Hand-over after the visit to the fire-equipment maker. They sell to city brigades and chemical works from a catalogue and want a tracked, remote-controlled firefighting robot with a water cannon. It goes where the heat or the risk of collapse keeps crews out. The fire engine does the pumping.

**Water**
- Two DN80 hoses with GB 12514.3 snap couplings, at up to 1.2 MPa.
- 80 L/s, thrown at least 70 m.
- Aim 40 degrees to each side, and from level to 75 degrees up. Solid jet or fog, set remotely.
- It must stand unaided against its own jet on level ground. A stop or a flat battery must not let the aim drift.

**Driving**
- 1.5 m/s on the level; 3.7 kN of steady pull for the filled hoses.
- Slopes of 30 degrees without hose load, steps of 200 mm, run-off water 300 mm deep.
- On one charge, half an hour of hard driving and three hours on aim.

**Size**
- Stowed, it fits a vehicle bay 1,850 mm long, 920 mm wide and 1,400 mm high.
- At most 600 kg, for the tail lift.

**Operator and surroundings**
- Views ahead, behind and along the jet. The first two must be available from 1.3 m above the ground.
- IP65. It must be able to wet itself against radiant heat.
- An emergency stop within reach from behind.

**Business**
- 200 a year, at a works cost of no more than 300,000 yuan each.
- Brigades do their own upkeep. Track tension and wearing seals should be reachable without stripping the machine.

They have no preferred processes or suppliers.

The designer's answer:

**What the jet does to the machine**

At 1.0 MPa the water leaves at √(2 × 10⁶ / 1,000) = 44.7 m/s, so 80 L/s pushes back with 3.6 kN. At 1.2 MPa I count 4,320 N. The other loads are 3.7 kN of hose pull, 1.2 MPa in the waterway and 3 g on landing from a step.

The tilt axis is 632 mm above the ground. A level solid jet at 3.6 kN tips with 3,600 × 0.632 = 2,275 N·m about the rear road wheels. The machine's own 520 kg resist with an estimated 1,500 N·m, so a level solid jet is impossible at this size.

At 30 degrees the recoil also presses down, 537 mm ahead of those wheels: 4,320 × (0.866 × 0.632 − 0.5 × 0.537) = 1,200 N·m. The controller therefore keeps the solid jet above 30 degrees and allows only fog below. With its recoil taken as half, level fog tips with 1,370 N·m.

That would leave the bare machine only 130 N·m. Two blocks of 19 kg, flame-cut from 80 mm steel plate, are therefore bolted to the nose, 0.927 m ahead of the rear road wheels. They add 38 × 9.81 × 0.927 = 345 N·m, which makes 1,845 N·m at 558 kg, still too little for a level solid jet. Their lower edges are 222 mm up, above a 200 mm step.

**A hull that should be heavy**

The hull is welded from stainless 304: 8 mm sides, a 5 mm belly and 4 mm skins. Aluminium would save about 90 kg of an estimated 140, but also some 260 N·m of resistance, more than half of the 475 that level fog leaves. The mass limit allows the steel. Laser cutting and folding need no dedicated tools at 200 a year.

The tow pin sits 200 mm up, where the pull tips with 3,700 × 0.2 = 740 N·m. At the waterway's height of 382 mm it would be 1,410 N·m.

**Getting 80 L/s through**

Two inlets with check valves meet in a cast junction. Their bends lie level and, with the springs at rest, clear the foot of a 32-degree slope; pointing down, they would let the couplings touch at 25 degrees. A DN80 pipe of 77.9 mm bore runs forward under the deck. Water moves at 16.8 m/s there, a velocity head of 0.14 MPa. DN100 would cut that to about 0.05 MPa, but a 115 mm swivel would carry 12.5 kN of water thrust where an 85 mm one carries 6.8 kN, with dearer bearings and worm sets. The cost aim speaks for DN80, but its pressure loss costs the machine its 80 L/s; that stays open until the nozzle is changed.

The nozzle's ring opening is about 1,900 mm² between body and baffle. A vaned spider steadies the flow, and a sleeve slides back 40 mm to make fog. Barrel and nozzle are turned aluminium, hard anodised.

**Keeping recoil off the aiming drives**

The simplest monitor turns out sideways through one swivel and leaves the jet 242 mm beside the pan axis: 3,600 × 0.242 = 871 N·m on the pan drive. I loop the pipe out to the right and back, so the jet lies on the centre line and passes through both axes.

Pan and tilt share one swivel design, with mirrored cast housings and common spigots, caps and worm sets. Three identical cast elbows serve the monitor and the pipe. This sharing serves the cost.

The tilt bearings stand 44 mm apart, the farther 151 mm from the jet. The nearer takes 4,320 × 151 / 44 = 14.8 kN, against 30 kN static.

Each worm has a lead angle of 4.8 degrees and holds at rest, but only just. The motor gives 4.1 × 56 × 0.49 = 112 N·m. A barrel group of 20 kg, centred 250 mm out, needs 49 N·m, and a jet 5 mm off axis 22 N·m. The rest is for seals and bearings.

The worm's efficiency of 0.49 is only just below the 0.5 at which it could run back, so vibration might let the aim creep. Both aiming motors therefore have spring-applied brakes of 0.2 N·m. Even without friction in the worm, the same 71 N·m would load a brake with only 71 / 56 / 27 = 0.05 N·m. A lever on the motor frees the brake while the pan knob is turned.

**Drives in a narrow hull**

With 11 teeth and a 72 mm pitch, the track runs at a radius of 126 mm. A 7.5 N·m motor through 40:1 at 92% gives 276 N·m, so both tracks pull 4,380 N. Rolling takes an estimated 430 N. With 7 N·m, 3,660 N would be left, 40 N too little for the hoses.

Reducer and motor in line would need 136 + 236 = 372 mm, against 222 mm from centre line to hull side. Even the full bay width adds only 50 mm a side. The motor therefore lies lengthwise on a right-angle reducer.

The 40 mm shaft runs in two 6208 bearings. A 4 kN belt load, 40 mm beyond the outer one with 61 mm between them, puts 6.6 kN on it, against about 19 kN static.

**Keeping the track on over steps**

Each side has four twin road wheels. Three hang on trailing arms; the first shares a sprung rocker with the idler, so the idler moves as that wheel rises. With all arms up, slack is estimated at 34 mm; the steel cores need 47 mm to ride out. The idler's axis is 280 mm up, above a 200 mm step.

Side plates, arms and rockers are laser-cut S355, powder-coated. Wheels are turned aluminium with rubber tyres. Tracks, dampers and bearings are bought.

**Seeing over things**

A camera mast lifts its lenses from 1,180 to 1,480 mm. A fixed mast at 1,300 mm would just fit the bay, but would carry its head higher over rough ground and see less when parked. A self-locking screw gives 400 N; the moving part, under 10 kg, needs 98 N. A third camera rides below the barrel. A 500 N cylinder moves the nozzle sleeve; its friction under pressure must be measured.

**Power and cables**

Two 48 V, 45 Ah batteries hold 4.3 kWh, low in the front compartment. Two drivers at 60 A for half an hour take 2.9 kWh, and 100 W for three hours takes 0.3 kWh.

The track motors' leads stay inside the hull. Monitor cables rise through deck glands and hang in braided loops long enough for both axes. The mast cable rolls inside a flat shell.

**Assembly and upkeep**

The hull is welded with its pipe and leak-tested. Side plates bolt on from outside, drives and their controllers go in through the rear hatch, and batteries and the electronics tray through the front one. Running gear and tracks follow, then covers, mast, monitor, inlets and the nose's ballast. The monitor sits on six M10 screws.

The idler's clamp bolts face outward between the wheels, so tension is set with the track on. The worm's lip seal comes out from outside.

**Check against the brief**

- Hose couplings: met, two DN80 to GB 12514.3, rated 1.6 MPa. At 1.2 MPa the main pipe's wall sees 1.2 × 88.9 / 11 = 9.7 MPa of 304's 205; castings and joints still need a pressure test.
- 80 L/s: missed by calculation. The nozzle needs about 1.0 MPa, which leaves 0.2 MPa for all losses. Three elbows at about 0.3 of the velocity head each take 0.13 MPa of that alone, and the check valves about 0.07 MPa, at 11.7 m/s through 66 mm seats. Nothing is left for loop and swivels, so the flow falls short.
- 70 m throw, and fog: to be tested.
- Aim: pan met, 45 degrees each way. Tilt covers 0 to 85 degrees, but a solid jet below 30 is missed. Uphill slopes raise that floor.
- Standing against the jet: to be tested. By calculation it does not tip, and level fog leaves 475 N·m, but the resistance is an estimate. It may also slide: the 30-degree jet needs a friction coefficient of 0.49, and each motor brake must hold 5.9 N·m, a rating that the parts list must still name. The hull also squats on its springs.
- Aim held without power: met by calculation. The brakes hold 0.2 N·m and see 0.05, even if vibration frees the worms.
- Pull: not shown. 4,380 − 430 = 3,950 N is only 7% above the need, and the 430 N must be measured; above 680 N, motor or reducer must give more. A steady pull must also show that the motors stay cool enough in the closed hull. It needs a grip of 0.68, so wet ground may limit it; the trial on wet concrete must measure that too.
- Speed: met, 1.5 m/s at 4,550 rpm; full pull is available only to about 1 m/s.
- 30-degree slope: force met by calculation, with 3,170 of 4,380 N. The grip it needs, tan 30° = 0.58, is to be tested. A sharp foot is to be tested: with the springs at rest the hose couplings clear the level ground by 19 mm, but the hull squats uphill, and 795 × tan 2° = 28 mm more at the last road wheels than at the first would use that up. The squat must be worked out from the spring rates; if it comes to that, the inlets must sit higher.
- 200 mm step and 300 mm wading: to be tested.
- Charge: met by calculation, 3.2 of 4.3 kWh.
- Size and mass: met, 1,670 × 820 × 1,260 mm in a bay of 1,850 × 920 × 1,400, and 558 of 600 kg. Panned fully with the barrel level, the nozzle overhangs the track.
- Views: met, with lenses at 1,480 mm against 1,300.
- IP65, and self-wetting by a valve and sprinkler above the loop: to be tested.
- Emergency stop: met, on the tail, 390 mm up and 440 mm ahead of the couplings' ends.
- Upkeep: met for track tension and worm seals. Missed for the swivels' water seals, for which the monitor must come apart, and for the drive and pivot seals behind sprockets and arms.
- Works cost: not costed; a priced parts list must show it against 300,000 yuan. Shared swivels and elbows, DN80 pipe, laser-cut plate and bought tracks serve it.

**What comes next**

The model that follows has none of this yet; all three hold up its release, as do the open points above.

1. Try the machine against its jet on wet concrete. If it slides, raise the 30-degree floor.
2. Widen the nozzle's ring until a test gives 80 L/s; recount throw and recoil.
3. Ask the buyer whether fog will do below 30 degrees, and workshop changes for the buried seals.

design.py (build123d, millimetres) builds the pieces and their assembly, and ends with product, the parts list, where each made piece names the folder of its shop programs. Part 1 of 5:

FILE: design.py
"""Tracked firefighting robot with an 80 L/s water monitor. The nose points to -x, the left side to -y."""

from contextlib import contextmanager
from functools import cache
from math import acos, asin, atan, atan2, ceil, cos, degrees, dist, hypot, pi, radians, sin, sqrt, tan, tau

from build123d import *


# Hull, with the points of its side view as (x, z)
HULL_HALF, SIDE_T, BELLY_T, SKIN_T = 230, 8, 5, 4
INNER_HALF = HULL_HALF - SIDE_T
FLOOR_Z, DECK_Z, TAIL_Z = 120, 450, 290
NOSE_X, DECK_FRONT, DECK_REAR, STEP_X, TAIL_X = -562, -385, 430, 545, 632
BROW, CHIN, KEEL = (NOSE_X, 355), (NOSE_X, 220), (-525, FLOOR_Z)
STEP_HIGH, STEP_LOW = (DECK_REAR, 398), (STEP_X, 358)
FOLD_R, SKIN_R, TAIL_R = 8, 5, 40
GLACIS_ANGLE = atan2(DECK_Z - BROW[1], DECK_FRONT - NOSE_X)
STEP_ANGLE = atan2(STEP_HIGH[1] - STEP_LOW[1], STEP_X - DECK_REAR)
POD_X, POD_END = -541, -394
POD_FOOT = Vector(POD_X, 148, BROW[1] + (POD_X - NOSE_X) * tan(GLACIS_ANGLE))
POD_BROW, POD_RIDGE = Vector(POD_X, 128, 423), Vector(-435, 128, 453)
POD_TAIL = Vector(POD_END, 185, BROW[1] + (POD_END - NOSE_X) * tan(GLACIS_ANGLE))
LAMPS, RANGERS = [(-104, 393), (104, 393)], [(-36, 382), (36, 382)]
COVER_T, GASKET_T, GASKET_FREE, FRAME_T, RIM, COVER_TAP = 6, 2, 3, 15, 22, 9.5
FRAME_TOP = DECK_Z - COVER_T - GASKET_T
FRAME_FRONT = DECK_FRONT - (DECK_Z - FRAME_TOP - BELLY_T / cos(GLACIS_ANGLE)) / tan(GLACIS_ANGLE)  # where the frame meets the glacis
BRIDGE_HALF, COVER_PITCH = 85, (140, 112)
TUNNEL_HALF, TUNNEL_WAY, TUNNEL_Z, FLANGE_T = 70, 70.2, 325, 12
BULKHEAD_X, BULKHEAD_T = 9, 6
BULKHEAD_PORTS = [(-125, 375), (125, 375)]
RAIL_Y, RAIL_FROM, RAIL_TO, RAIL_W, RAIL_H = 185, -490, -70, 30, 15
RAIL_TOP = FLOOR_Z + BELLY_T + RAIL_H
TRAY_X, TRAY_POST, FOOT_PITCH = -280, 100, 90  # the tray stands on posts under the middle of the front hatch
BATTERY_SIZE, BATTERY_SHIFT, BATTERY_EAR, BATTERY_SOCKET = (130, 350, 198), 150, 78, (-85, 213)  # one ahead of the tray and one behind it
RAIL_HOLES = [(TRAY_X + k * reach, 0) for reach in (FOOT_PITCH / 2, BATTERY_SHIFT - BATTERY_EAR) for k in (-1, 1)]
HULL_DRAINS = [(-25, 0), (540, 0)]  # one at the rear of each compartment
BALLAST_SIZE, BALLAST_Y, BALLAST_Z, BALLAST_WEB, BALLAST_HOLES = (240, 130, 80), 121, 287, 13, [(-60, 0), (60, 0)]  # two blocks on the nose, above a 200 mm step
BALLAST_BOLTS = [(side * BALLAST_Y + y, BALLAST_Z + z) for side in (-1, 1) for y, z in BALLAST_HOLES]
ANTENNA_X, ANTENNA_Y, SEAT_H = 495, 155, 14
SEAT_Z = STEP_HIGH[1] - (ANTENNA_X - DECK_REAR) * tan(STEP_ANGLE)
PANEL_X, STOP_Y, KEY_Y, SOCKET_Y, POST_H = 568, -178, 185, 135, 74
PANEL_HOLE, PANEL_NOTCH, NOTCH_AT, POST_TOP, POST_WAY = 22.5, 3.2, 11.4, 4, 30  # cut-out for 22 mm devices after IEC 60947-5-1
POST_THREAD, POST_SHOULDER, POST_PLATE, POST_GASKET, COLLAR_D, COLLAR_LIP = 36, 57, 34, 1.6, 42, 5  # M36x1.5; the gasket as squeezed
POST_RIM = POST_H - POST_TOP - POST_GASKET
COLLAR_HOLES = [(Plane(Rot(0, 0, 45 + 90 * k) * Plane.YZ.offset(COLLAR_D / 2).location), [(0, POST_H + COLLAR_LIP / 2)]) for k in range(4)]  # for a pin spanner
TOW_Z, EYE_Y, JAW_H, JAW_T, JAW_PIN, JAW_HOLE = 200, 105, 76, 6, 40, 20.5
HANDLE_HOLE, COTTER_HOLE = (Plane.YZ.offset(14.5), [(0, 5)], 5, 29), (Plane.YZ.offset(10), [(0, -JAW_H - 2)], 3.5, 20)

# Running gear, as (x, z)
TRACK_Y, TRACK_W, BAND, TREAD, CORD, LINKS = 335, 150, 18, 12, 6, 40
CORE_H = 18  # the cores ride out of the sprocket with 47 mm of slack; all arms at bump give 34
HORN_IN, HORN_T, HORN_H = 16, 11, 20  # the horns meet the wheels after 3 mm, still 3 short of an arm; they pass 8 under the hubs, and the cores 10
WHEEL_R, IDLER_R, ROLLER_R, SPROCKET_R, TEETH, TYRE = 58, 71, 40, 120, 11, 8
WHEEL_Z = WHEEL_R + BAND + TREAD
IDLER, SPROCKET, FIRST_WHEEL, ROCKER = (-555, 280), (497, 195), (-470, WHEEL_Z), (-384, 180)
ROLLERS = [(-78, 374), (190, 374)]
STATION, ARM_REACH, ARM_T = 235, 149, 20
PIVOTS = [(-294 + k * STATION, 216) for k in range(3)]
WHEELS = [(x + ARM_REACH, WHEEL_Z) for x, _ in PIVOTS]
BEAMS = [(x + 84, 308) for x, _ in PIVOTS]
BEAM_W, BEAM_H, BEAM_WALL, BEAM_L, LUG_REACH, LUG_T = 60, 40, 4, 120, 70, 6
ROLLER_BEAM_DROP, ROLLER_ROOT = 90, 34
DAMPER_L, FRONT_DAMPER_ANGLE, SPRING_TOP, SPRING_L, EYE_GAP = 160, 25, 28, 92, 20.4
DAMPER_BORE, DAMPER_ROOM, DAMPER_END = 22, (-88, -26), -94  # the piston's room, from the upper eye
DAMPERS = {"Damper": (54, [-29, 25]), "Front damper": (52, [-13, 25])}  # spring seat; stroke to droop and to bump, for 50 mm at each wheel
EYE_PIN, EYE_SEAT = 15, 17  # each damper pivot is a bush on a clamped sleeve: 13 MPa at full bump
ARM_W, ARM_FLUTE = 36, (92, 14, 2)
ARM_EYE = (BEAMS[0][0] + LUG_REACH, BEAMS[0][1] - DAMPER_L)
ROCKER_EYE = (BEAMS[0][0] - LUG_REACH - DAMPER_L * cos(radians(FRONT_DAMPER_ANGLE)), BEAMS[0][1] - DAMPER_L * sin(radians(FRONT_DAMPER_ANGLE)))
PLATE_T, BOSS_D, HUB_D, HUB_HALF, RIM_IN, RIM_OUT, CAP_SEAT = 10, 84, 60, 32, 30, 62, 58
BOSS_END, BOSS_IN, BOSS_STEP, BOSS_OUT, HUB_EYE, PIVOT_SEAL = -54, -40, 26, 52, 76, (55, 70, 8)
FORK_LEAN = -30  # a road wheel's hub is welded into a fork that is open toward the track; the rocker's leans with the track's wrap
PIVOT_GREASE = Plane.YZ.offset(BOSS_D / 2), [(0, -7)], 6, 25  # leads between the two bushes
HUB_SEAT, HUB_SHOULDER, END_FLOAT = 47, 18, 0.3  # H7 for two bearings 6204: the outer rings stand still, slide in and float
PLATE_BOLTS = [(-385, 290), (-180, 205), (-27, 300), (60, 205), (138, 300), (365, 205)]
WHEEL_PCD, ROLLER_PCD, PIVOT_PCD, DRIVE_PCD, SPROCKET_PCD = 56, 47, 68, 118, 80
SLIDE_Z, SLIDE_TOE, SLIDE_TAIL, SLIDE_HEEL, HEEL_Z, ROCKER_WALL, JACK_Z = 166, -539, -492, -480, 194, -458, 214
JACK_HOLE = Plane.YZ.offset(SLIDE_TAIL - IDLER[0]), [(JACK_Z - IDLER[1], ARM_T / 2)], 10, 49
SLIDE_BOLTS, CHEEK_BOLT = [(-520, 180), (-493, 180)], (-510, 152)  # between idler and road wheel, where a socket goes on from outside
TAKE_UP, LET_OFF, NUT_BAR = 12, 19, (53, 26, 10)
SPROCKET_T, MOTOR_Y, MOTOR_FACE, MOTOR_BOLTS, DRIVE_RATIO = 15, 150, 82, 92, 40
DRIVE_PILOT, DRIVE_GROOVE, END_GROOVE, DRIVE_KEY, DRIVE_KEYWAY = 7, (132, 140), (48, 56), (56, 12, 8), 23.3
DRIVER_Y, DRIVER_Z, DRIVER_BOLTS = 125, 255, (110, 150)
PLUG_BOX, PLUG_TOP, PHASE_PITCH, OUTLET_Z = 175, 64, 13, 210  # the motor's plug box, from its flange and its axis; the height of the driver's sockets

# Waterway and monitor
PIPE_D, PIPE_WALL, PIPE_Z, ELBOW_R = 88.9, 5.5, 382, 60  # DN80 pipe
PIPE_BORE = PIPE_D - 2 * PIPE_WALL
TAPPING, TAPPING_L, SENSOR_L = (Plane.YZ.offset(PIPE_D / 2), [(0, 345)], 14, 8), 25, 40  # for the pressure sensor, on the right of the main pipe
PAN_X, TILT_AHEAD, ELEVATION, LEG_ANGLE = -92, 120, 47, 18
JET_FLOOR = 30  # the lowest elevation of a solid jet; fog goes down to level
SPIGOT_D, SPIGOT_BORE, SPIGOT_TOP, HOUSING_H, HOUSING_HALF, HOUSING_BASE, SWIVEL_CAP_T = 85, 72, 110, 90, 75, 24, 8
LOWER_RACE, UPPER_RACE, RACE_W, RACE_SEAT, WORM_Z = 26, 70, 18, 120, 57
PILOT_H, SPIGOT_END, WATER_SEAL, GREASE_SEAL, BASE_GROOVE = 2.5, 3, 5, 16, (96, 104)  # two O-rings on the spigot, and one in the housing's base
SPIGOT_COLLAR, SPIGOT_RELIEF = 92, 0.2  # nose and collar are relieved, so that they clear housing and cap when the recoil cocks the spigot in its bearings
DRAIN_Z, DRAIN_DEPTH, DRAIN_RAMP = 10, 3, 60  # a drained groove parts the water seal from the grease seal; its ramp leads the first ring in
DRAIN_TOP = DRAIN_Z + DRAIN_DEPTH * tan(radians(DRAIN_RAMP))
WEEP_HOLES = [(Plane((x * HOUSING_HALF, y * HOUSING_HALF, 13), z_dir=(x, y, 0)), [(0, 0)], 4, 34) for x, y in ((0, 1), (-1, 0), (0, -1))]  # one points down with the jet level
SWIVEL_SWING, STOP_LUG, LUG_Z, DOWEL_D, DOWEL_PCD = 90, (59, 12), (99, 105), 10, 112  # a lug on the spigot runs between two dowels in the cap
DOWEL_ANGLE = radians(SWIVEL_SWING / 2) + asin((STOP_LUG[1] + DOWEL_D) / DOWEL_PCD)
STOP_DOWELS = [(k * DOWEL_PCD / 2 * sin(DOWEL_ANGLE), DOWEL_PCD / 2 * cos(DOWEL_ANGLE)) for k in (1, -1)]
MODULE, WHEEL_TEETH, WORM_D, WHEEL_FACE, WHEEL_BORE = 2, 56, 24, 16, 85.1
WORM_X, WORM_LEAD, LEAD_ANGLE = (MODULE * WHEEL_TEETH + WORM_D) / 2, pi * MODULE, atan(MODULE / WORM_D)
WORM_HALF, WORM_ROOT, WORM_GROOVE, WORM_END, WORM_FLAT = 22, 19, 1.4, 74, 5
WORM_EXIT, ANVIL_WAY = 57, 19  # the face where the worm comes out; a tube 18 x 2.5 goes in there to back the far bearing's inner ring
WORM_SEAL, WORM_SEAL_DEPTH, WORM_SEAL_LEAD = (12, 22, 7), 10, 2  # DIN 3760, in an H8 seat that is open to the outside
CAP_BOLTS = [(x, y) for x in (-43, 43) for y in (-52, 52)]
BASE_BOLTS = [(x, y) for x in (-54, 54) for y in (-30, 30)]
FOOT_BOLTS = [(x, y) for x in (-45, 0, 45) for y in (-90, 90)]
TAIL_BOLTS = [(y, z) for y in (-22, 22) for z in (-53, 53)]
TAIL_SCREWS = [(y, z) for y in (-57, 57) for z in (-57, 55)]  # blanked holes for accessories
GEARMOTOR_BOLTS, GEARMOTOR_L, SWIVEL_MOTOR_L, GLAND_H, PLUGGED = 45, 160, 190, 20, 3  # a brake makes the aiming motors longer
ENCODER_PLUG = (0, 15)
FACE_GROOVE, GROOVE_DEPTH, WHEEL_KEY, WHEEL_KEYWAY, BACKLASH, FLAT_L = (85, 93), 2.3, (22, 8, 5), 44.8, 0.15, 24
GREASE_HOLE = Plane((-HOUSING_HALF, 0, WORM_Z), z_dir=(-1, 0, 0)), [(0, 0)], 6, 16
KNOB_HOLE = Plane.YZ.offset(20), [(0, 8)], 6, 15
TILT_X, TILT_Z = PAN_X - TILT_AHEAD, DECK_Z + FLANGE_T + SPIGOT_TOP + ELBOW_R
LOOP_Y = ELBOW_R + FLANGE_T + SPIGOT_TOP
LOOP_R = (TILT_AHEAD * cos(radians(LEG_ANGLE)) + LOOP_Y * sin(radians(LEG_ANGLE))) / (1 + cos(radians(LEG_ANGLE)))
LEG = Vector(sin(radians(LEG_ANGLE)), cos(radians(LEG_ANGLE)))
SPRINKLER_ALONG, SPRINKLER_BOSS = 112, 56
SPRINKLER_JETS = [(0, 116)], 6, 36
G34, G34_PITCH, G14, G14_PITCH = 26.44, 1.814, 13.16, 1.337  # G3/4 and G1/4 pipe threads
GLANDS = [(-14, -182), (16, -182), (-14, -152), (16, -152), (16, 182), (-44, -152), (-14, 182), (-44, 182)]  # the last takes the breather
FRONT_HATCH, REAR_HATCH = (DECK_FRONT + 3, PAN_X - BRIDGE_HALF - 0.5), (PAN_X + BRIDGE_HALF + 0.5, DECK_REAR - SKIN_T - 0.5)

# Nozzle, along the jet from the tilt axis
BARREL_AT, CLAMP_AT, NOZZLE_AT, SLEEVE_AT, BAFFLE_AT, MOUTH_AT = 72, 170, 190, 335, 392, 449
SOCKET_DEPTH, SPIDER_T, SLEEVE_STROKE, BARREL_GASKET_T = 26, 20, 40, 2
SLEEVE_LAND, GUIDE_BANDS, BAND_ROOT, BAND_W = 91.6, (338, 391), 88.95, 5.6  # the sleeve rides on two PTFE bands, and never on the metal
CYLINDER_R, CYLINDER_CLOCK, CAMERA_DROP = 80, -62, 82
CYLINDER_BOLTS, LUG_BOLTS = [(CYLINDER_R, -8), (CYLINDER_R, 8)], [(52, -12), (52, 12)]
HOOD_BOLTS, HOOD_PITCH = [(-26, 45), (-54, 45), (-40, 90)], 52
CLAMP_BORE, CLAMP_LUG, CLAMP_SCREW, HOOD_T, SLEEVE_LUG_T = 96.2, 15, [(65, (NOZZLE_AT - CLAMP_AT) / 2)], 3, 5
HOOD_HOLES = Plane((-CAMERA_DROP, 0, (NOZZLE_AT - CLAMP_AT) / 2), (0, 1, 0), (-1, 0, 0)), [(-HOOD_PITCH / 2, 0), (HOOD_PITCH / 2, 0)], 5, 11

# Inlets
INLET_BORE, NECK_D, NECK_BORE = 80, 90, 74
BRANCH_ROOT, BRANCH_L, BRANCH_ANGLE, FERRULE_SEAT = 20, 100, 28, (76, 4)
FERRULE_L, UNION_AT, UNION_COLLAR, UNION_TOP, UNION_D = 38, 22, 45, 52, 114
NIPPLE_L, BEND_L, BEND_ANGLE, BEND_ROLL, VALVE_L = 66, 50, 24, 90, 135  # the bends lie level, so that the couplings clear the foot of a slope
DRAIN_PORT = Plane((42, 0, -49), (1, 0, 0), (0, 0, -1)), [(0, 0)], G14, 22
GUTTER_W, GUTTER_FLOOR, FEED_PAD = 16, 11, 20  # a gutter cores out the drain's boss, and a pad feeds it from the flange as it freezes
VALVE_SPIDER, VALVE_SEAT, POPPET_T, POPPET_LIFT = 32, 111, 8, 22
G3, G3_PITCH, COUPLING_AT, COUPLING_SEAL, RELEASE_STROKE = 87.88, 2.309, 12, 32, 10  # the bought coupling screws onto a G3 pipe thread

# Mast
MAST_X, MAST_Y, COLUMN, LIFT_TUBE, TUBE_WALL, MAST_FOOT_T = 345, -110, 60, 40, 3, 20
COLUMN_TOP, HEAD_Z, HEAD_PLATE_T, HEAD_H, LENS_Z = 1108, 1120, 6, 96, 54
LIFT, TUBE_L, GUIDE_L, GUIDE_SCREW, PISTON_L = 300, 460, 27, 19, 30
# The column's bore is 52.8 to 55.2 (EN 10219), with a weld bead in the middle of one face. Piston and guide clear both, and bear only on
# glide buttons beside the bead; the shim under each, 0 to 1.2, is peeled to leave 0.2 a side in the bore as measured
SLIDER, SEAM_WAY, GLIDES, GLIDE_Z, GLIDE_HEAD, GLIDE_STEM, GLIDE_SHIM = 49.4, (16, 1.5), [(-15, 0), (15, 0)], -7, (10, 1.5), (4, 4.4), 0.6
GUIDE_SCREWS, PISTON_SCREWS, STOP_PINS, MOTOR_GROOVE = [(-14, 0), (14, 0)], [(-11, 0), (11, 0)], [(-12, 0), (12, 0)], (38, 46)
PISTON_SCREW, NUT_SEAT, NUT_BOLTS = 12, (26.1, 24), [(x, y) for x in (-13.5, 13.5) for y in (-13.5, 13.5)]
COUPLING_HOLES = Plane.YZ.offset(13.5), [(0, 10), (0, 30)], 6, 9
CONDUIT_D, CONDUIT_BORE, CONDUIT_WAY, LENS_HOLE = 16, 12, 22, 49
HEAD_HALF, HEAD_END, HEAD_WIDE, HEAD_WALL = 100, 42, 122, 4
HEAD_BOLTS = [(x, y) for x in (-52, 52) for y in (-70, 70)]
HEAD_VENT, HEAD_BLANK = (Plane.XY.offset(HEAD_H), [(0, 0)], 16, 7), (Plane((-HEAD_HALF, -32, 24), z_dir=(-1, 0, 0)), [(0, 0)], 4, HEAD_WALL)
MAST_BOLTS = [(x, y) for x in (-72, 49) for y in (-42, 42)]
FOOT_ENDS, FOOT_HALF, SEAL_BOSS = (-88, 60), 56, 12
FOOT_DRAIN = Plane.XZ.offset(FOOT_HALF), [(0, 7)], 6, 2 * FOOT_HALF  # level with the lift motor's pilot, 8 below its shaft seal
FOOT_SCREWS = [(Plane((x, 0, MAST_FOOT_T / 2), (0, 1, 0), (x, 0, 0)), [(-25, 0), (25, 0)], 5, 13) for x in FOOT_ENDS]  # blanked holes for accessories
SHELL_Y, SHELL_GAP, SHELL_T, SHELL_REAR, SPINE, SPINE_WALL, SHELL_FOOT_T = -204, 40, 2, 428, 20, 4, 5
SHELL_FRONT = [(290, DECK_Z), (290, 960), (276, 1052), (276, 1076)]
SHELL_SCREWS, SHELL_CAP_Z, SHELL_CAP_H, SHELL_CAP_SCREW = (590, 735, 880, 1025), 1058, 37, 1067
SPINE_SCREWS = Plane((SPINE / 2, 0, DECK_Z + 16), (0, 1, 0), (1, 0, 0)), [(-10, 0), (10, 0)], 4, SPINE_WALL  # blanked holes for accessories
STAY_T, STAY_SCREWS = 5, [(MAST_X - 15, 19), (MAST_X + 15, 19)]
SHELL_BOLTS, MAST_GLAND, CONDUIT_X = [(305, -194), (350, -194)], (385, -193), 338
CLIP, CLIP_SCREW = (SHELL_REAR - SPINE - 4, SHELL_Y + 12, 900), 12

# Electronics tray: the middle of each unit, and its screws
BOARD_SIZE, BOARD_T, POST_L, TRAY_T = (136, 124), 1.6, 10, 5
TRAY_UNITS = {"Controller board": ((0, -111), [(x, y) for x in (-63, 0, 63) for y in (-57, 57)]),
              "Radio": ((0, -12), [(-60, 0), (60, 0)]), "Converter": ((0, 62), [(-60, 0), (60, 0)]),
              "Contactor": ((32, 138), [(-32, 0), (32, 0)]), "Main fuse": ((-42, 139), [(0, -32), (0, 32)])}
UNIT_SIZES, SOCKET_H = {"Radio": (104, 64, 30), "Converter": (104, 70, 36), "Contactor": (52, 52, 58), "Main fuse": (60, 52, 30)}, 8
BOARD_SOCKETS = {"tilt": (-44, -52), "sleeve": (-17, -52), "pan": (17, -52), "mast": (44, -52), "valve": (59, -8), "stop": (59, 14), "pressure": (59, 32),
                 "left lamp": (-59, -14), "left ranger": (-59, -1), "right ranger": (-59, 12), "right lamp": (-59, 25), "tilt encoder": (-59, -30), "pan encoder": (59, -24),
                 "supply": (-46, 51), "radio": (-22, 53), "coil": (12, 53), "right driver": (30, 53), "left driver": (47, 53)}
TRAY_HOLES = [([(x + u, y + v) for u, v in screws], 3 if name == "Controller board" else 4) for name, ((x, y), screws) in TRAY_UNITS.items()]

EDGE_BREAK = 0.3  # on cut edges that a hand meets
PITCH = {3: 0.5, 4: 0.7, 5: 0.8, 6: 1, 8: 1.25, 10: 1.5, 12: 1.75, 16: 2, 20: 2.5}
SIDES = {"left": -1, "right": 1}
CUT, KEEP = Mode.SUBTRACT, Mode.INTERSECT
STAND = (Align.CENTER, Align.CENTER, Align.MIN)


# ---------------------------------------------------------------- sketches and features that many pieces share

def rounding(before, corner, after, radius):
    """Start, middle and end of the arc that rounds a corner."""
    back, on = (before - corner).normalized(), (after - corner).normalized()
    half = acos(back.dot(on)) / 2
    return corner + back * (radius / tan(half)), corner + (back + on).normalized() * (radius / sin(half) - radius), corner + on * (radius / tan(half))


def outline(*corners, plane=Plane.XY):
    """A closed sketch through corners (x, y) or (x, y, radius)."""
    points = [Vector(*c[:2]) for c in corners]
    runs = [rounding(points[k - 1], p, points[(k + 1) % len(points)], c[2]) if len(c) > 2 else (p,) for k, (p, c) in enumerate(zip(points, corners))]
    with BuildSketch(plane) as sketch:
        with BuildLine():
            for k, run in enumerate(runs):
                if (runs[k - 1][-1] - run[0]).length > 1e-6:
                    Line(runs[k - 1][-1], run[0])
                if len(run) > 1:
                    ThreePointArc(*run)
        make_face()
    face = sketch.sketch.face()
    return face if face.normal_at().dot(plane.z_dir) > 0 else -face


def turned(*corners):
    """The half section of a round piece, through corners (diameter, z) or (diameter, z, chamfer)."""
    points, path = [Vector(c[0] / 2, c[1]) for c in corners], []
    for k, (p, c) in enumerate(zip(points, corners)):
        path += [p + (q - p).normalized() * c[2] for q in (points[k - 1], points[(k + 1) % len(points)])] if len(c) > 2 else [p]
    return outline(*[(p.X, p.Y) for p in path], plane=Plane.XZ)


def rectangle(x0, x1, y0, y1, radius=0, plane=Plane.XY):
    return outline(*[(x, y, radius) if radius else (x, y) for x, y in ((x0, y0), (x1, y0), (x1, y1), (x0, y1))], plane=plane)


def square(size, radius=0, z=0):
    return rectangle(-size / 2, size / 2, -size / 2, size / 2, radius, level(z))


def hexagon(flats, z=0):
    return outline(*ring(flats / cos(pi / 6), 6), plane=level(z))


def discs(diameter, points=((0, 0),), plane=Plane.XY):
    with BuildSketch(plane) as sketch:
        with Locations(*points):
            Circle(diameter / 2)
    return sketch.sketch


def slot(length, width, plane):
    with BuildSketch(plane) as sketch:
        SlotOverall(length, width)
    return sketch.sketch


def level(z):
    return Plane.XY.offset(z)


def underside(z=0):
    """A face that looks down; its y runs the other way."""
    return Plane((0, 0, z), (1, 0, 0), (0, 0, -1))


def ring(diameter, count, start=0):
    return [(diameter / 2 * cos(radians(start) + k * tau / count), diameter / 2 * sin(radians(start) + k * tau / count)) for k in range(count)]


def grid(across, along=None):
    return [(x * across / 2, y * (along or across) / 2) for x in (-1, 1) for y in (-1, 1)]


def holes(plane, points, diameter, depth):
    """Holes that go in from a face."""
    extrude(discs(diameter, points, plane), -depth, mode=CUT)


def sunk(plane, points, *corners):
    """Holes of the given half section."""
    with BuildPart(mode=Mode.PRIVATE) as tool:
        revolve(turned(*corners), Axis.Z)
    add([plane * Pos(x, y) * tool.part for x, y in points], mode=CUT)


def blind(size, depth, z=0, way=-1):
    """The corners of a blind tapped hole from its mouth to the drill's point, three pitches past the thread."""
    core, drilled = round(size - PITCH[size] + 0.01, 1), depth + 3 * PITCH[size]
    return [(size, z), (size, z + way * depth), (core, z + way * depth), (core, z + way * drilled), (0, z + way * (drilled + 0.3 * core))]


def tapped(plane, points, size, depth):
    sunk(plane, points, (0, 0), *blind(size, depth))


def countersunk(plane, points, size, depth):
    """Clearance holes for ISO 10642 heads."""
    head, clear = 2.24 * size, {4: 4.5, 6: 6.6, 8: 9}[size]
    sunk(plane, points, (0, 0), (head, 0), (clear, (clear - head) / 2), (clear, -depth), (0, -depth))


def o_groove(diameter, z, way=1, relief=0):
    """The corners of a groove for a 3 mm O-ring on a spigot; a relief comes off its lands, not its root."""
    return [(diameter - relief, z), (diameter - 4.7, z), (diameter - 4.7, z + 4 * way), (diameter - relief, z + 4 * way)]


def panel_cutout(plane, x, y, depth):
    """The hole of a 22 mm device, with the notch that keeps it from turning."""
    holes(plane, [(x, y)], PANEL_HOLE, depth)
    holes(plane, [(x, y + NOTCH_AT)], PANEL_NOTCH, depth)


def face_groove(diameters, z, way):
    """A groove for a 3 mm O-ring in the face at z."""
    revolve(rectangle(diameters[0] / 2, diameters[1] / 2, z, z + way * GROOVE_DEPTH, plane=Plane.XZ), Axis.Z, mode=CUT)


def fold(path, thickness, radii, half_widths):
    """A folded sheet across y: a flat for each run of the path (x, z) and a bend at each corner. The metal lies left of the path."""
    points, across = [Vector(x, 0, z) for x, z in path], Vector(0, 1, 0)
    radii = radii if isinstance(radii, list) else [radii] * (len(path) - 2)
    halves = half_widths if isinstance(half_widths, list) else [half_widths] * len(path)
    start = points[0]
    for k in range(1, len(points)):
        way = (points[k] - points[k - 1]).normalized()
        left, end = way.cross(across), points[k]
        if k < len(points) - 1:
            on = (points[k + 1] - points[k]).normalized()
            hand = 1 if on.dot(left) > 0 else -1
            radius = radii[k - 1] + thickness * (hand > 0)
            end, _, resume = rounding(points[k - 1], points[k], points[k + 1], radius)
        length = (end - start).length
        extrude(outline((0, -halves[k - 1]), (length, -halves[k]), (length, halves[k]), (0, halves[k - 1]), plane=Plane(start, way, left)), thickness)
        if k < len(points) - 1:
            revolve(rectangle(0, thickness, -halves[k], halves[k], plane=Plane(end, left, way)), Axis(end + left * (hand * radius), way.cross(on)), degrees(acos(way.dot(on))))
            start = resume


def from_point(origin, *corners):
    """Corners of the side view, measured from a piece's own origin."""
    return [(c[0] - origin[0], c[1] - origin[1], *c[2:]) for c in corners]


# ---------------------------------------------------------------- hull

def hatch_screws(hatch):
    front, rear, edge = hatch[0] + RIM / 2 - 1, hatch[1] - RIM / 2 - 1, INNER_HALF - RIM / 2
    steps = ceil((rear - front) / COVER_PITCH[0])
    along_sides = [(front + (rear - front) * k / steps, s * edge) for k in range(1, steps) for s in (-1, 1)]
    return along_sides + [(x, (k - 1.5) * COVER_PITCH[1]) for x in (front, rear) for k in range(4)]


def on_bridge(points):
    return [(PAN_X + x, y) for x, y in points]


def make_hull_side():
    fold_r, tail_r = FOLD_R + BELLY_T, TAIL_R + BELLY_T
    with BuildPart() as side:
        extrude(outline((DECK_FRONT, DECK_Z), (*BROW, fold_r), (*CHIN, fold_r), (*KEEL, fold_r), (TAIL_X, FLOOR_Z, tail_r), (TAIL_X, TAIL_Z, tail_r),
                        (STEP_X, TAIL_Z, 4), (*STEP_LOW, SKIN_R + SKIN_T), (*STEP_HIGH, SKIN_R), (DECK_REAR, DECK_Z, 2)), SIDE_T)
        holes(level(SIDE_T), [SPROCKET], 92.5, SIDE_T)
        holes(level(SIDE_T), [(SPROCKET[0] + x, SPROCKET[1] + z) for x, z in ring(DRIVE_PCD, 6)], 9, SIDE_T)
        holes(level(SIDE_T), PLATE_BOLTS, 13, SIDE_T)
    return side.part


def make_belly():
    glacis = Plane((NOSE_X, 0, BROW[1]), (cos(GLACIS_ANGLE), 0, sin(GLACIS_ANGLE)), (-sin(GLACIS_ANGLE), 0, cos(GLACIS_ANGLE)))
    with BuildPart() as belly:
        fold([(DECK_FRONT, DECK_Z), BROW, CHIN, KEEL, (TAIL_X, FLOOR_Z), (TAIL_X, TAIL_Z), (STEP_X - 15, TAIL_Z)], BELLY_T, [FOLD_R] * 3 + [TAIL_R] * 2, INNER_HALF)
        extrude(rectangle(32, 150, -124, 124, 10, glacis), -BELLY_T, mode=CUT)  # the way into the lamp pod
        for y in (KEY_Y, SOCKET_Y):
            panel_cutout(level(TAIL_Z), PANEL_X, y, BELLY_T)
        holes(level(TAIL_Z), [(PANEL_X, STOP_Y)], POST_WAY, BELLY_T)
        holes(underside(FLOOR_Z), HULL_DRAINS, G14, BELLY_T)
        holes(Plane.YZ.offset(NOSE_X + BELLY_T), BALLAST_BOLTS, 13, BELLY_T)
        holes(Plane.YZ.offset(TAIL_X), [(-EYE_Y, TOW_Z), (EYE_Y, TOW_Z)], 13, BELLY_T)
    return belly.part


def make_lamp_pod():
    corners = [POD_FOOT, POD_BROW, POD_RIDGE, POD_TAIL]
    with BuildPart() as pod:
        fold([(c.X, c.Z) for c in corners], SKIN_T, SKIN_R, [c.Y for c in corners])
        holes(Plane.YZ.offset(POD_X), LAMPS, 24, SKIN_T)
        holes(Plane.YZ.offset(POD_X), RANGERS, 18, SKIN_T)
    return pod.part


def facet_plane(corners, side=1):
    a, b, c = (Vector(p.X, side * p.Y, p.Z) for p in corners)
    return Plane(a, b - a, (b - a).cross(c - a))


def facet(corners):
    flat = [facet_plane(corners).to_local_coords(c) for c in corners]
    with BuildPart() as plate:
        extrude(outline(*[(p.X, p.Y, 0.5) for p in flat]), SKIN_T)
    return plate.part


POD_CHEEK, POD_BEVEL = (POD_FOOT, POD_BROW, POD_TAIL), (POD_BROW, POD_RIDGE, POD_TAIL)


def make_pod_cheek():
    return facet(POD_CHEEK)


def make_pod_bevel():
    return facet(POD_BEVEL)


def make_deck_frame():
    with BuildPart() as frame:
        extrude(rectangle(FRAME_FRONT, DECK_REAR - SKIN_T, -INNER_HALF, INNER_HALF), FRAME_T)
        for front, rear in (FRONT_HATCH, REAR_HATCH):
            extrude(rectangle(front + RIM - 1, rear - RIM, RIM - INNER_HALF, INNER_HALF - RIM, 6), FRAME_T, mode=CUT)
        tapped(level(FRAME_T), hatch_screws(FRONT_HATCH) + hatch_screws(REAR_HATCH), 6, COVER_TAP)  # blind, so that no water passes the gaskets
        holes(level(FRAME_T), [(PAN_X, 0)], 130, FRAME_T)
        holes(level(FRAME_T), on_bridge(FOOT_BOLTS), 10, FRAME_T)
        holes(level(FRAME_T), on_bridge(GLANDS), 18, FRAME_T)
    return frame.part


def make_deck_bridge():
    thickness = DECK_Z - FRAME_TOP
    with BuildPart() as bridge:
        extrude(rectangle(-BRIDGE_HALF, BRIDGE_HALF, -INNER_HALF, INNER_HALF), thickness)
        holes(level(thickness), [(0, 0)], PIPE_BORE, thickness)
        holes(level(thickness), FOOT_BOLTS, 11, thickness)
        holes(level(thickness), GLANDS, 16, thickness)
    return bridge.part


def hatch_outline(hatch):
    return rectangle(*hatch, 0.5 - INNER_HALF, INNER_HALF - 0.5, 3)


def make_front_cover():
    with BuildPart() as cover:
        extrude(hatch_outline(FRONT_HATCH), COVER_T)
        countersunk(level(COVER_T), hatch_screws(FRONT_HATCH), 6, COVER_T)
    return cover.part


def make_rear_cover():
    with BuildPart() as cover:
        extrude(hatch_outline(REAR_HATCH), COVER_T)
        countersunk(level(COVER_T), hatch_screws(REAR_HATCH), 6, COVER_T)
        holes(level(COVER_T), [(MAST_X, MAST_Y)], 80, COVER_T)
        holes(level(COVER_T), [(MAST_X + x, MAST_Y + y) for x, y in MAST_BOLTS] + SHELL_BOLTS, 6, COVER_T)
        holes(level(COVER_T), [MAST_GLAND], 12, COVER_T)
    return cover.part


def hatch_gasket(hatch):  # closed-cell EPDM, drawn as cut: the cover squeezes it by a third, down to the spacers
    with BuildPart() as gasket:
        extrude(hatch_outline(hatch), GASKET_FREE)
        extrude(rectangle(hatch[0] + RIM - 1, hatch[1] - RIM, RIM - INNER_HALF, INNER_HALF - RIM, 6), GASKET_FREE, mode=CUT)
        holes(level(GASKET_FREE), hatch_screws(hatch), 10, GASKET_FREE)
    return gasket.part


def make_front_gasket():
    return hatch_gasket(FRONT_HATCH)


def make_rear_gasket():
    return hatch_gasket(REAR_HATCH)


DRIVER_HOLES = [(s * DRIVER_Y + y, DRIVER_Z + z) for s in (-1, 1) for y, z in grid(*DRIVER_BOLTS)]


def make_bulkhead():  # between the electrical and the drive compartment
    floor, top, saddle = FLOOR_Z + BELLY_T, FRAME_TOP - FRAME_T, PIPE_D / 2 + 0.15
    with BuildPart() as wall:
        extrude(outline((-INNER_HALF, floor), (INNER_HALF, floor), (INNER_HALF, top), (saddle, top), (saddle, PIPE_Z - PIPE_D / 2, saddle),
                        (-saddle, PIPE_Z - PIPE_D / 2, saddle), (-saddle, top), (-INNER_HALF, top)), BULKHEAD_T)
        holes(level(BULKHEAD_T), BULKHEAD_PORTS, 64, BULKHEAD_T)
        holes(level(BULKHEAD_T), DRIVER_HOLES, 5, BULKHEAD_T)
    return wall.part


def make_floor_rail():
    with BuildPart() as rail:
        extrude(rectangle(RAIL_FROM, RAIL_TO, -RAIL_W / 2, RAIL_W / 2), RAIL_H)
        holes(level(RAIL_H), RAIL_HOLES, 6, RAIL_H)
    return rail.part


def make_battery_claw():  # a battery's foot slides under it
    floor, jaw = FLOOR_Z + BELLY_T - RAIL_TOP, 5.5
    with BuildPart() as claw:
        extrude(outline((-10, floor), (0, floor), (0, jaw, 2), (17, jaw), (23, jaw + 4), (23, jaw + 13, 3), (-10, jaw + 13, 3)), LUG_T)
    return claw.part


def make_ballast_block():  # its nuts sit deep, so that nothing stands out ahead of the tracks
    length, height, depth = BALLAST_SIZE
    with BuildPart() as block:
        extrude(rectangle(-length / 2, length / 2, -height / 2, height / 2, 8), depth)
        holes(level(depth), BALLAST_HOLES, 13, depth)
        holes(level(depth), BALLAST_HOLES, 28, depth - BALLAST_WEB)
    return block.part


def make_tail_step():
    with BuildPart() as step:
        fold([(STEP_X, TAIL_Z), STEP_LOW, STEP_HIGH, (DECK_REAR, DECK_Z)], SKIN_T, SKIN_R, INNER_HALF)
        extrude(rectangle(-TUNNEL_WAY, TUNNEL_WAY, TUNNEL_Z, DECK_Z, plane=Plane.YZ.offset(STEP_X)), -130, mode=CUT)
        slope = Plane((ANTENNA_X, 0, SEAT_Z), (0, 1, 0), (sin(STEP_ANGLE), 0, cos(STEP_ANGLE)))
        holes(slope, [(-ANTENNA_Y, 0), (ANTENNA_Y, 0)], 18, SKIN_T)
    return step.part


def make_tunnel_lintel():  # closes the deck between frame and tunnel, over the main pipe
    foot = STEP_HIGH[1] + 2
    half = [(TUNNEL_WAY, DECK_Z), (TUNNEL_WAY, foot), (PIPE_D / 2, foot), (PIPE_D / 2, FRAME_TOP - FRAME_T + 1, 10)]
    with BuildPart() as lintel:
        extrude(outline(*half, *[(-y, *rest) for y, *rest in half[::-1]]), SKIN_T)
    return lintel.part


def make_pipe_tunnel():
    with BuildPart() as tunnel:
        fold([(TUNNEL_HALF, TUNNEL_Z - DECK_Z), (TUNNEL_HALF, 0), (-TUNNEL_HALF, 0), (-TUNNEL_HALF, TUNNEL_Z - DECK_Z)], SKIN_T, SKIN_R, (STEP_X - DECK_REAR) / 2)
    return tunnel.part


def make_tail_flange():
    with BuildPart() as flange:
        extrude(rectangle(-TUNNEL_HALF, TUNNEL_HALF, -70, DECK_Z - PIPE_Z, 9), FLANGE_T)
        holes(level(FLANGE_T), [(0, 0)], PIPE_BORE, FLANGE_T)
        face_groove(FACE_GROOVE, FLANGE_T, -1)
        holes(level(FLANGE_T), TAIL_BOLTS, 8, FLANGE_T)
        tapped(level(FLANGE_T), TAIL_SCREWS, 4, 7)
    return flange.part


def make_main_pipe():
    with BuildPart() as pipe:
        extrude(discs(PIPE_D), STEP_X - PAN_X - ELBOW_R)
        Hole(PIPE_BORE / 2)
        holes(*TAPPING)
    return pipe.part


def make_sensor_boss():  # G1/4
    spigot = TAPPING[2] - 0.2
    with BuildPart() as boss:
        revolve(turned((5, -4), (spigot, -4, 0.5), (spigot, 0), (18, 0), (24, 6), (24, TAPPING_L, 0.5), (G14, TAPPING_L), (G14, TAPPING_L - 12), (11.8, TAPPING_L - 12),
                       (11.8, TAPPING_L - 16), (5, TAPPING_L - 18)), Axis.Z)
    return boss.part


def make_antenna_seat():
    with BuildPart() as seat:
        extrude(discs(35, plane=level(SEAT_H)), -2 * SEAT_H)
        split(bisect_by=Plane((0, 0, 0), z_dir=(sin(STEP_ANGLE), 0, cos(STEP_ANGLE))))
        holes(level(SEAT_H), [(0, 0)], 16, 2 * SEAT_H)
    return seat.part


def make_stop_post():  # a tube, open to the hull
    with BuildPart() as post:
        revolve(turned((POST_WAY, 0), (40, 0), (40, POST_SHOULDER), (POST_THREAD - 2.2, POST_SHOULDER), (POST_THREAD - 2.2, POST_SHOULDER + 3), (POST_THREAD, POST_SHOULDER + 3),
                       (POST_THREAD, POST_RIM, 1), (POST_WAY, POST_RIM)), Axis.Z)
    return post.part


def make_stop_plate():  # the post's top: it gets the button and its ring nut on the bench
    with BuildPart() as plate:
        extrude(discs(POST_PLATE), -POST_TOP)
        panel_cutout(level(0), 0, 0, POST_TOP)
    return plate.part


def make_stop_collar():  # runs down to the post's shoulder and holds the plate on its gasket; undone, it lets the button lift out
    top = POST_H + COLLAR_LIP
    with BuildPart() as collar:
        revolve(turned((POST_THREAD, POST_SHOULDER), (COLLAR_D, POST_SHOULDER, 0.5), (COLLAR_D, top, 0.5), (30.4, top), (30.4, POST_H), (POST_THREAD + 0.4, POST_H),
                       (POST_THREAD + 0.4, POST_H - POST_TOP), (POST_THREAD, POST_H - POST_TOP)), Axis.Z)
        for face, spots in COLLAR_HOLES:
            sunk(face, spots, (0, 0), (3, 0), (3, -2.5), (0, -3.4))
    return collar.part


def make_tow_jaw():
    with BuildPart() as jaw:
        fold([(60, JAW_H / 2), (0, JAW_H / 2), (0, -JAW_H / 2), (60, -JAW_H / 2)], JAW_T, 9, 30)
        holes(level(JAW_H / 2), [(JAW_PIN, 0)], JAW_HOLE, JAW_H)
    return jaw.part


def make_tow_pin():
    with BuildPart() as pin:
        revolve(turned((0, 10), (29, 10, 1), (29, 0), (20, 0), (20, -JAW_H - 12, 2), (0, -JAW_H - 12)), Axis.Z)
        holes(*HANDLE_HOLE)
        holes(*COTTER_HOLE)
    return pin.part


def make_tray():
    with BuildPart() as tray:
        extrude(rectangle(-75, 75, -196, 196, 6), TRAY_T)
        holes(level(TRAY_T), grid(FOOT_PITCH, 2 * RAIL_Y), 7, TRAY_T)
        for points, size in TRAY_HOLES:
            holes(level(TRAY_T), points, size, TRAY_T)
    return tray.part


def make_controller_board():
    with BuildPart() as board:
        Box(*BOARD_SIZE, BOARD_T, align=STAND)
        holes(level(BOARD_T), TRAY_UNITS["Controller board"][1], 3.2, BOARD_T)
    return board.part


# ---------------------------------------------------------------- suspension and wheels

def make_side_plate():
    ears = [c for x, z in ROLLERS[::-1] for c in ((x + 36, 336, 6), (x + 28, z + 28, 20), (x - 28, z + 28, 20), (x - 36, 336, 6))]
    with BuildPart() as plate:
        extrude(outline((-428, 136, 30), (-345, 136, 20), (-325, 176, 10), (392, 176, 15), (392, 336, 40), *ears, (-428, 336, 40)), PLATE_T)
        holes(level(PLATE_T), [ROCKER, *PIVOTS], 40.3, PLATE_T)
        holes(level(PLATE_T), ROLLERS, 20.3, PLATE_T)
        holes(level(PLATE_T), PLATE_BOLTS, 13, PLATE_T)
    return plate.part


PLATE_FACE = HULL_HALF + PLATE_T - TRACK_Y  # round pieces of the running gear are measured from the track's middle


def make_pivot_stub():
    with BuildPart() as stub:
        revolve(turned((0, PLATE_FACE - 9), (40, PLATE_FACE - 9, 1), (40, PLATE_FACE), (PIVOT_SEAL[0], PLATE_FACE), (PIVOT_SEAL[0], -43, 1.5), (29.85, -43), (29.85, 29.3, 1),
                       (16, 29.3), (16, 53, 1.2), (0, 53)), Axis.Z)
    return stub.part


def make_roller_stub():
    seat = 16.99  # g6: the inner rings stand still, and slide on
    with BuildPart() as stub:
        revolve(turned((0, PLATE_FACE - 9), (20, PLATE_FACE - 9, 1), (20, PLATE_FACE), (ROLLER_ROOT, PLATE_FACE), (ROLLER_ROOT, -70), (22, -62), (22, -CAP_SEAT), (seat, -CAP_SEAT),
                       (seat, CAP_SEAT), (16.2, CAP_SEAT), (16.2, CAP_SEAT + 1.3), (seat, CAP_SEAT + 1.3), (seat, 62, 0.8), (0, 62)), Axis.Z)
    return stub.part


def make_spring_beam():
    with BuildPart() as beam:
        extrude(rectangle(-BEAM_W / 2, BEAM_W / 2, -BEAM_H / 2, BEAM_H / 2, 6), BEAM_L)
        extrude(rectangle(BEAM_WALL - BEAM_W / 2, BEAM_W / 2 - BEAM_WALL, BEAM_WALL - BEAM_H / 2, BEAM_H / 2 - BEAM_WALL, 2), BEAM_L, mode=CUT)
    return beam.part


def make_beam_cap():
    with BuildPart() as cap:
        extrude(rectangle(-BEAM_W / 2, BEAM_W / 2, -BEAM_H / 2, BEAM_H / 2, 6), BEAM_WALL)
        holes(level(4), [(0, -12)], 4, 4)  # drain
    return cap.part


def make_roller_gusset():  # stands on a beam, and props the root of a top roller's stub
    height = ROLLER_BEAM_DROP - (BEAM_H + ROLLER_ROOT) / 2
    with BuildPart() as gusset:
        extrude(outline((0, 0), (BEAM_L - 10, 0), (BEAM_L - 10, 8, 3), (34, 24, 10), (20, height), (0, height)), LUG_T)
    return gusset.part


def make_spring_lug():
    root = BEAM_W / 2 - LUG_REACH
    with BuildPart() as lug:
        extrude(outline((root, -15), (15, -15, 14), (15, 15, 14), (root, 15)), LUG_T)
        holes(level(LUG_T), [(0, 0)], 10.3, LUG_T)
    return lug.part


def bush_seat(plane, spot):
    """H7 for a damper's bush, with its lead-in."""
    sunk(plane, [spot], (0, 0), (EYE_SEAT + 1, 0), (EYE_SEAT, -0.5), (EYE_SEAT, -ARM_T), (0, -ARM_T))


def hub_fork(wheel, lean=0):
    """The half of an eye that lies away from the track."""
    with BuildSketch(Plane.XY * Pos(*wheel) * Rot(0, 0, lean)) as fork:
        Circle(HUB_EYE / 2)
        Rectangle(2 * HUB_EYE, HUB_EYE, align=(Align.CENTER, Align.MIN), mode=KEEP)
    return fork.sketch


def arm_middle(z):
    """Half way from pivot to wheel, with x along the arm."""
    (x, y), = from_point(PIVOTS[0], WHEELS[0])
    return Plane((x / 2, y / 2, z), (x, y, 0), (0, 0, 1))


def make_swing_arm():
    wheel, eye = from_point(PIVOTS[0], WHEELS[0], ARM_EYE)
    reach, (*flute, flute_depth) = dist((0, 0), wheel) / 2, ARM_FLUTE
    with BuildPart() as arm:
        extrude(rectangle(-reach, reach, -ARM_W / 2, ARM_W / 2, plane=arm_middle(0)), ARM_T)
        extrude(hub_fork(wheel), ARM_T)
        extrude(outline((eye[0] - 17, wheel[1]), (eye[0] + 17, wheel[1]), (eye[0] + 17, eye[1] + 17, 16), (eye[0] - 17, eye[1] + 17, 16)), ARM_T)
        holes(level(ARM_T), [(0, 0)], BOSS_D + 0.3, ARM_T)
        holes(level(ARM_T), [wheel], HUB_D + 0.3, ARM_T)
        bush_seat(level(ARM_T), eye)
        for z in (0, ARM_T - flute_depth):
            extrude(slot(*flute, arm_middle(z)), flute_depth, mode=CUT)
    return arm.part

def make_rocker():
    wheel, eye = from_point(ROCKER, FIRST_WHEEL, ROCKER_EYE)
    ear_x, ear_z = ROCKER_EYE[0] + 17, ROCKER_EYE[1] + 17
    prong = polar(Vector(FIRST_WHEEL), HUB_EYE / 2 - 1, radians(180 + FORK_LEAN))
    with BuildPart() as rocker:
        extrude(outline(*from_point(ROCKER, (SLIDE_TOE, SLIDE_Z, 4), (prong.X, prong.Y + 1), (-445, 100), (ROCKER[0], 150), (ROCKER[0], 200), (ear_x, 205), (ear_x, ear_z, 16),
                                    (ear_x - 27, ear_z, 14), (ROCKER_WALL, JACK_Z + 16, 5), (ROCKER_WALL, SLIDE_Z, 2))), ARM_T)
        extrude(hub_fork(wheel, FORK_LEAN), ARM_T)
        holes(level(ARM_T), [(0, 0)], BOSS_D + 0.3, ARM_T)
        holes(level(ARM_T), [wheel], HUB_D + 0.3, ARM_T)
        bush_seat(level(ARM_T), eye)
        holes(level(ARM_T), from_point(ROCKER, CHEEK_BOLT), 10, ARM_T)
    return rocker.part


def make_idler_slide():
    with BuildPart() as slide:
        extrude(outline(*from_point(IDLER, (SLIDE_TOE, SLIDE_Z, 4), (SLIDE_HEEL, SLIDE_Z), (SLIDE_HEEL, HEEL_Z, 4), (SLIDE_TAIL, HEEL_Z, 3), (SLIDE_TAIL, 245, 10),
                                    (-520, 290), (-585, 270))), ARM_T)
        extrude(discs(HUB_EYE), ARM_T)
        holes(level(ARM_T), [(0, 0)], HUB_D + 0.3, ARM_T)
        holes(level(ARM_T), from_point(IDLER, *SLIDE_BOLTS), 10.5, ARM_T)
        tapped(*JACK_HOLE)
    return slide.part


def make_tension_cheek():  # the inner one is welded on; the outer one is only bolted, so that the fork opens when the bolts are slack
    (front, z), (rear, _) = from_point(IDLER, *SLIDE_BOLTS)
    with BuildPart() as cheek:
        extrude(outline(*from_point(IDLER, (-521, 138, 4), (ROCKER_WALL - 3, 138, 4), (ROCKER_WALL - 3, HEEL_Z, 4), (-545, HEEL_Z, 8), (-545, 175, 8))), LUG_T)
        extrude(slot(rear - front + TAKE_UP + LET_OFF + 11, 11, Plane(((front + rear + LET_OFF - TAKE_UP) / 2, z, 0))), LUG_T, mode=CUT)
        holes(level(LUG_T), from_point(IDLER, CHEEK_BOLT), 11, LUG_T)
    return cheek.part


NUT_BAR_HOLES = ring(dist(*SLIDE_BOLTS), 2)


def make_nut_bar():  # takes both clamp bolts of the idler's slide, so that no spanner is needed behind
    length, width, thickness = NUT_BAR
    with BuildPart() as bar:
        extrude(rectangle(-length / 2, length / 2, -width / 2, width / 2, 8), thickness)
        holes(level(thickness), NUT_BAR_HOLES, 10, thickness)
    return bar.part


def make_eye_sleeve():  # its bolt clamps it between lugs or fork, so that nothing turns on a thread
    half, journal = EYE_GAP / 2, EYE_PIN - 0.04
    with BuildPart() as sleeve:
        revolve(turned((10.2, -half), (journal, -half, 0.3), (journal, half, 0.3), (10.2, half)), Axis.Z)
    return sleeve.part


def make_pivot_boss():
    _, seat, width = PIVOT_SEAL
    with BuildPart() as boss:
        revolve(turned((38, BOSS_IN, 0.5), (62, BOSS_IN), (62, BOSS_END + width), (seat, BOSS_END + width), (seat, BOSS_END, 0.8), (BOSS_D, BOSS_END, 1), (BOSS_D, BOSS_OUT, 0.5),
                       (53, BOSS_OUT, 0.5), (53, BOSS_STEP), (38, BOSS_STEP, 0.5)), Axis.Z)
        tapped(level(BOSS_OUT), ring(PIVOT_PCD, 4), 5, 9)
        holes(*PIVOT_GREASE)
    return boss.part


def make_pivot_bush():
    with BuildPart() as bush:
        revolve(turned((30, 3, 0.5), (48, 3), (48, 0), (38.08, 0), (38.08, -22, 0.8), (30, -22, 0.5)), Axis.Z)
    return bush.part


def hub_cap(diameter, height, room, circle):
    with BuildPart() as cap:
        revolve(turned((room, 0), (diameter, 0), (diameter, height, 1), (0, height), (0, height - 3), (room, height - 3)), Axis.Z)
        holes(level(height), ring(circle, 4), 5.5, height)
    return cap.part


def make_pivot_cap():
    return hub_cap(BOSS_D, 6, 40, PIVOT_PCD)


def make_wheel_cap():
    return hub_cap(76, 13, 40, WHEEL_PCD)


def make_roller_cap():
    return hub_cap(62, 8, 30, ROLLER_PCD)


def make_wheel_hub(seat=HUB_SEAT):
    half = [(41, HUB_SHOULDER - END_FLOAT / 2), (seat, HUB_SHOULDER - END_FLOAT / 2), (seat, HUB_HALF, 0.5 + (HUB_SEAT - seat) / 2), (HUB_D, HUB_HALF, 1)]
    with BuildPart() as hub:
        revolve(turned(*half, *[(d, -z, *c) for d, z, *c in half[::-1]]), Axis.Z)
    return hub.part


def make_wheel_axle():
    half = [(26, HUB_SHOULDER, 0.5), (20.01, HUB_SHOULDER), (20.01, 32), (19.95, 33), (19.95, 42, 0.6), (16, 42), (16, 67, 1.2), (0, 67)]
    with BuildPart() as axle:
        revolve(turned(*half, *[(d, -z, *c) for d, z, *c in half[::-1]]), Axis.Z)
    return axle.part


def wheel_disc(radius):
    rim = 2 * (radius - TYRE)
    with BuildPart() as wheel:
        revolve(turned((20, 35, 0.5), (66, 35), (66, RIM_IN), (rim, RIM_IN), (rim, RIM_OUT), (rim - 10, RIM_OUT), (rim - 18, CAP_SEAT),
                       (40, CAP_SEAT, 0.5), (40, 43), (20, 43)), Axis.Z)
        tapped(level(CAP_SEAT), ring(WHEEL_PCD, 4), 5, 14)
    return wheel.part


def tyre(radius):
    with BuildPart() as band:
        revolve(outline((radius - TYRE, RIM_IN), (radius, RIM_IN, 3), (radius, RIM_OUT, 3), (radius - TYRE, RIM_OUT), plane=Plane.XZ), Axis.Z)
    return band.part


def make_road_wheel():
    return wheel_disc(WHEEL_R)


def make_idler_wheel():
    return wheel_disc(IDLER_R)


def make_road_tyre():
    return tyre(WHEEL_R)


def make_idler_tyre():
    return tyre(IDLER_R)


def make_top_roller():
    half = [(30, RIM_IN), (2 * ROLLER_R, RIM_IN), (2 * ROLLER_R, CAP_SEAT, 2), (34.98, CAP_SEAT, 0.5), (34.98, 48), (30, 48), (30, 46), (19, 46)]
    with BuildPart() as roller:
        revolve(turned(*half, *[(d, -z, *c) for d, z, *c in half[::-1]]), Axis.Z)
        tapped(level(CAP_SEAT), ring(ROLLER_PCD, 4), 5, 10)
    return roller.part


def coil(outer, wire, length):
    with BuildPart() as spring:
        revolve(turned((outer - 2 * wire, 0), (outer, 0), (outer, length), (outer - 2 * wire, length)), Axis.Z)
    return spring.part


ROAD_SPRING, VALVE_SPRING = (50, 6, SPRING_L), (22, 1.4, VALVE_SEAT - POPPET_T - VALVE_SPIDER - SPIDER_T)
FRONT_SPRING, REAR_SPRING = (52, 8, SPRING_L), (53, 7, SPRING_L)


def make_road_spring():
    return coil(*ROAD_SPRING)


def make_front_spring():  # it also keeps the track taut, and holds the rocker within 2.7 degrees against the rated pull of 2190 N round the idler
    return coil(*FRONT_SPRING)


def make_rear_spring():  # it carries the jet's recoil; a low jet takes it to the damper's stop
    return coil(*REAR_SPRING)


# ---------------------------------------------------------------- track drive, measured outward from the robot's middle

def make_drive_housing():
    face, seat = HULL_HALF + FLANGE_T, 80  # H7 for two bearings 6208, whose outer rings slide in and float
    with BuildPart() as housing:
        revolve(turned((seat, HULL_HALF - DRIVE_PILOT, 0.8), (92, HULL_HALF - DRIVE_PILOT, 1), (92, HULL_HALF), (148, HULL_HALF), (148, face, 1), (100, face), (100, 316, 2), (seat, 316, 0.8),
                       (seat, 286 - END_FLOAT / 2), (72, 286 - END_FLOAT / 2), (72, 243 + END_FLOAT / 2), (seat, 243 + END_FLOAT / 2)), Axis.Z)
        face_groove(DRIVE_GROOVE, HULL_HALF, 1)
        holes(level(face), ring(DRIVE_PCD, 6), 9, FLANGE_T)
    return housing.part


DRIVE_KEYS = (170, 337)


def keyseat(radius, z):
    return Plane((radius, 0, z), (0, 0, 1), (1, 0, 0))


def make_drive_shaft():  # keyseats for DIN 6885 keys 12 x 8
    with BuildPart() as shaft:
        revolve(turned((0, 130), (39.97, 130, 1), (39.97, 220), (49, 220), (49, 225), (40.01, 225), (40.01, 303), (39.95, 304), (39.95, 369, 1), (0, 369)), Axis.Z)
        for z in DRIVE_KEYS:
            extrude(slot(*DRIVE_KEY[:2], keyseat(15, z)), 6, mode=CUT)
        tapped(level(369), [(0, 0)], 12, 27)
    return shaft.part


def make_bearing_spacer():
    with BuildPart() as spacer:
        revolve(turned((40.2, 0, 0.5), (49, 0), (49, 43), (40.2, 43, 0.5)), Axis.Z)
    return spacer.part


def make_sprocket_hub():
    face = TRACK_Y - SPROCKET_T / 2
    with BuildPart() as hub:
        revolve(turned((40, 304, 0.5), (55, 304, 1.5), (55, face - 10), (98, face - 10, 0.5), (98, face), (60, face), (60, 370, 1), (40, 370, 0.5)), Axis.Z)
        extrude(rectangle(0, DRIVE_KEYWAY, -6, 6, plane=level(304)), 66, mode=CUT)
        holes(level(face), ring(SPROCKET_PCD, 6, 30), 8, 10)
    return hub.part


def make_sprocket():
    root = SPROCKET_R - CORE_H - 2
    with BuildPart() as sprocket:
        extrude(discs(2 * SPROCKET_R), SPROCKET_T)
        for k in range(TEETH):
            extrude(outline((root, -12, 10), (SPROCKET_R + 1, -22), (SPROCKET_R + 1, 22), (root, 12, 10), plane=Plane.XY.rotated((0, 0, k * 360 / TEETH))), SPROCKET_T, mode=CUT)
        for k in range(6):
            extrude(outline((60, -10, 5), (87, -19, 6), (87, 19, 6), (60, 10, 5), plane=Plane.XY.rotated((0, 0, k * 60))), SPROCKET_T, mode=CUT)
        holes(level(SPROCKET_T), [(0, 0)], 60.3, SPROCKET_T)
        holes(level(SPROCKET_T), ring(SPROCKET_PCD, 6, 30), 8.5, SPROCKET_T)
    return sprocket.part


def make_end_washer():
    with BuildPart() as washer:
        revolve(turned((13, 0), (60, 0), (60, 8, 1.5), (13, 8)), Axis.Z)
        face_groove(END_GROOVE, 0, 1)  # keeps water out of the keyway
    return washer.part


# ---------------------------------------------------------------- monitor: two swivels of one size, elbows and loop

def swivel_nose():
    """The pilot that enters a swivel housing's base."""
    return [(SPIGOT_D, 0), (SPIGOT_D, PILOT_H, 0.5), (SPIGOT_BORE, PILOT_H), (SPIGOT_BORE, -2), (PIPE_BORE, -FLANGE_T)]


def make_monitor_foot():
    with BuildPart() as foot:
        revolve(turned(*swivel_nose(), (228, -FLANGE_T), (228, 0, 1)), Axis.Z)
        Box(2 * BRIDGE_HALF - 4, 240, 40, mode=KEEP)
        face_groove(FACE_GROOVE, -FLANGE_T, 1)
        holes(level(0), FOOT_BOLTS, 11, FLANGE_T)
        countersunk(underside(-FLANGE_T), BASE_BOLTS, 8, FLANGE_T)
    return foot.part


def make_outlet_flange():
    with BuildPart() as flange:
        revolve(turned(*swivel_nose(), (144, -FLANGE_T, 2), (144, 0)), Axis.Z)
        holes(level(0), BASE_BOLTS, 9, FLANGE_T)
    return flange.part


HOUSING_BORE = [(85.1, 0, 0.5), (85.1, 22, 1), (112, 22), (112, LOWER_RACE), (RACE_SEAT, LOWER_RACE), (RACE_SEAT, HOUSING_H, 0.8)]
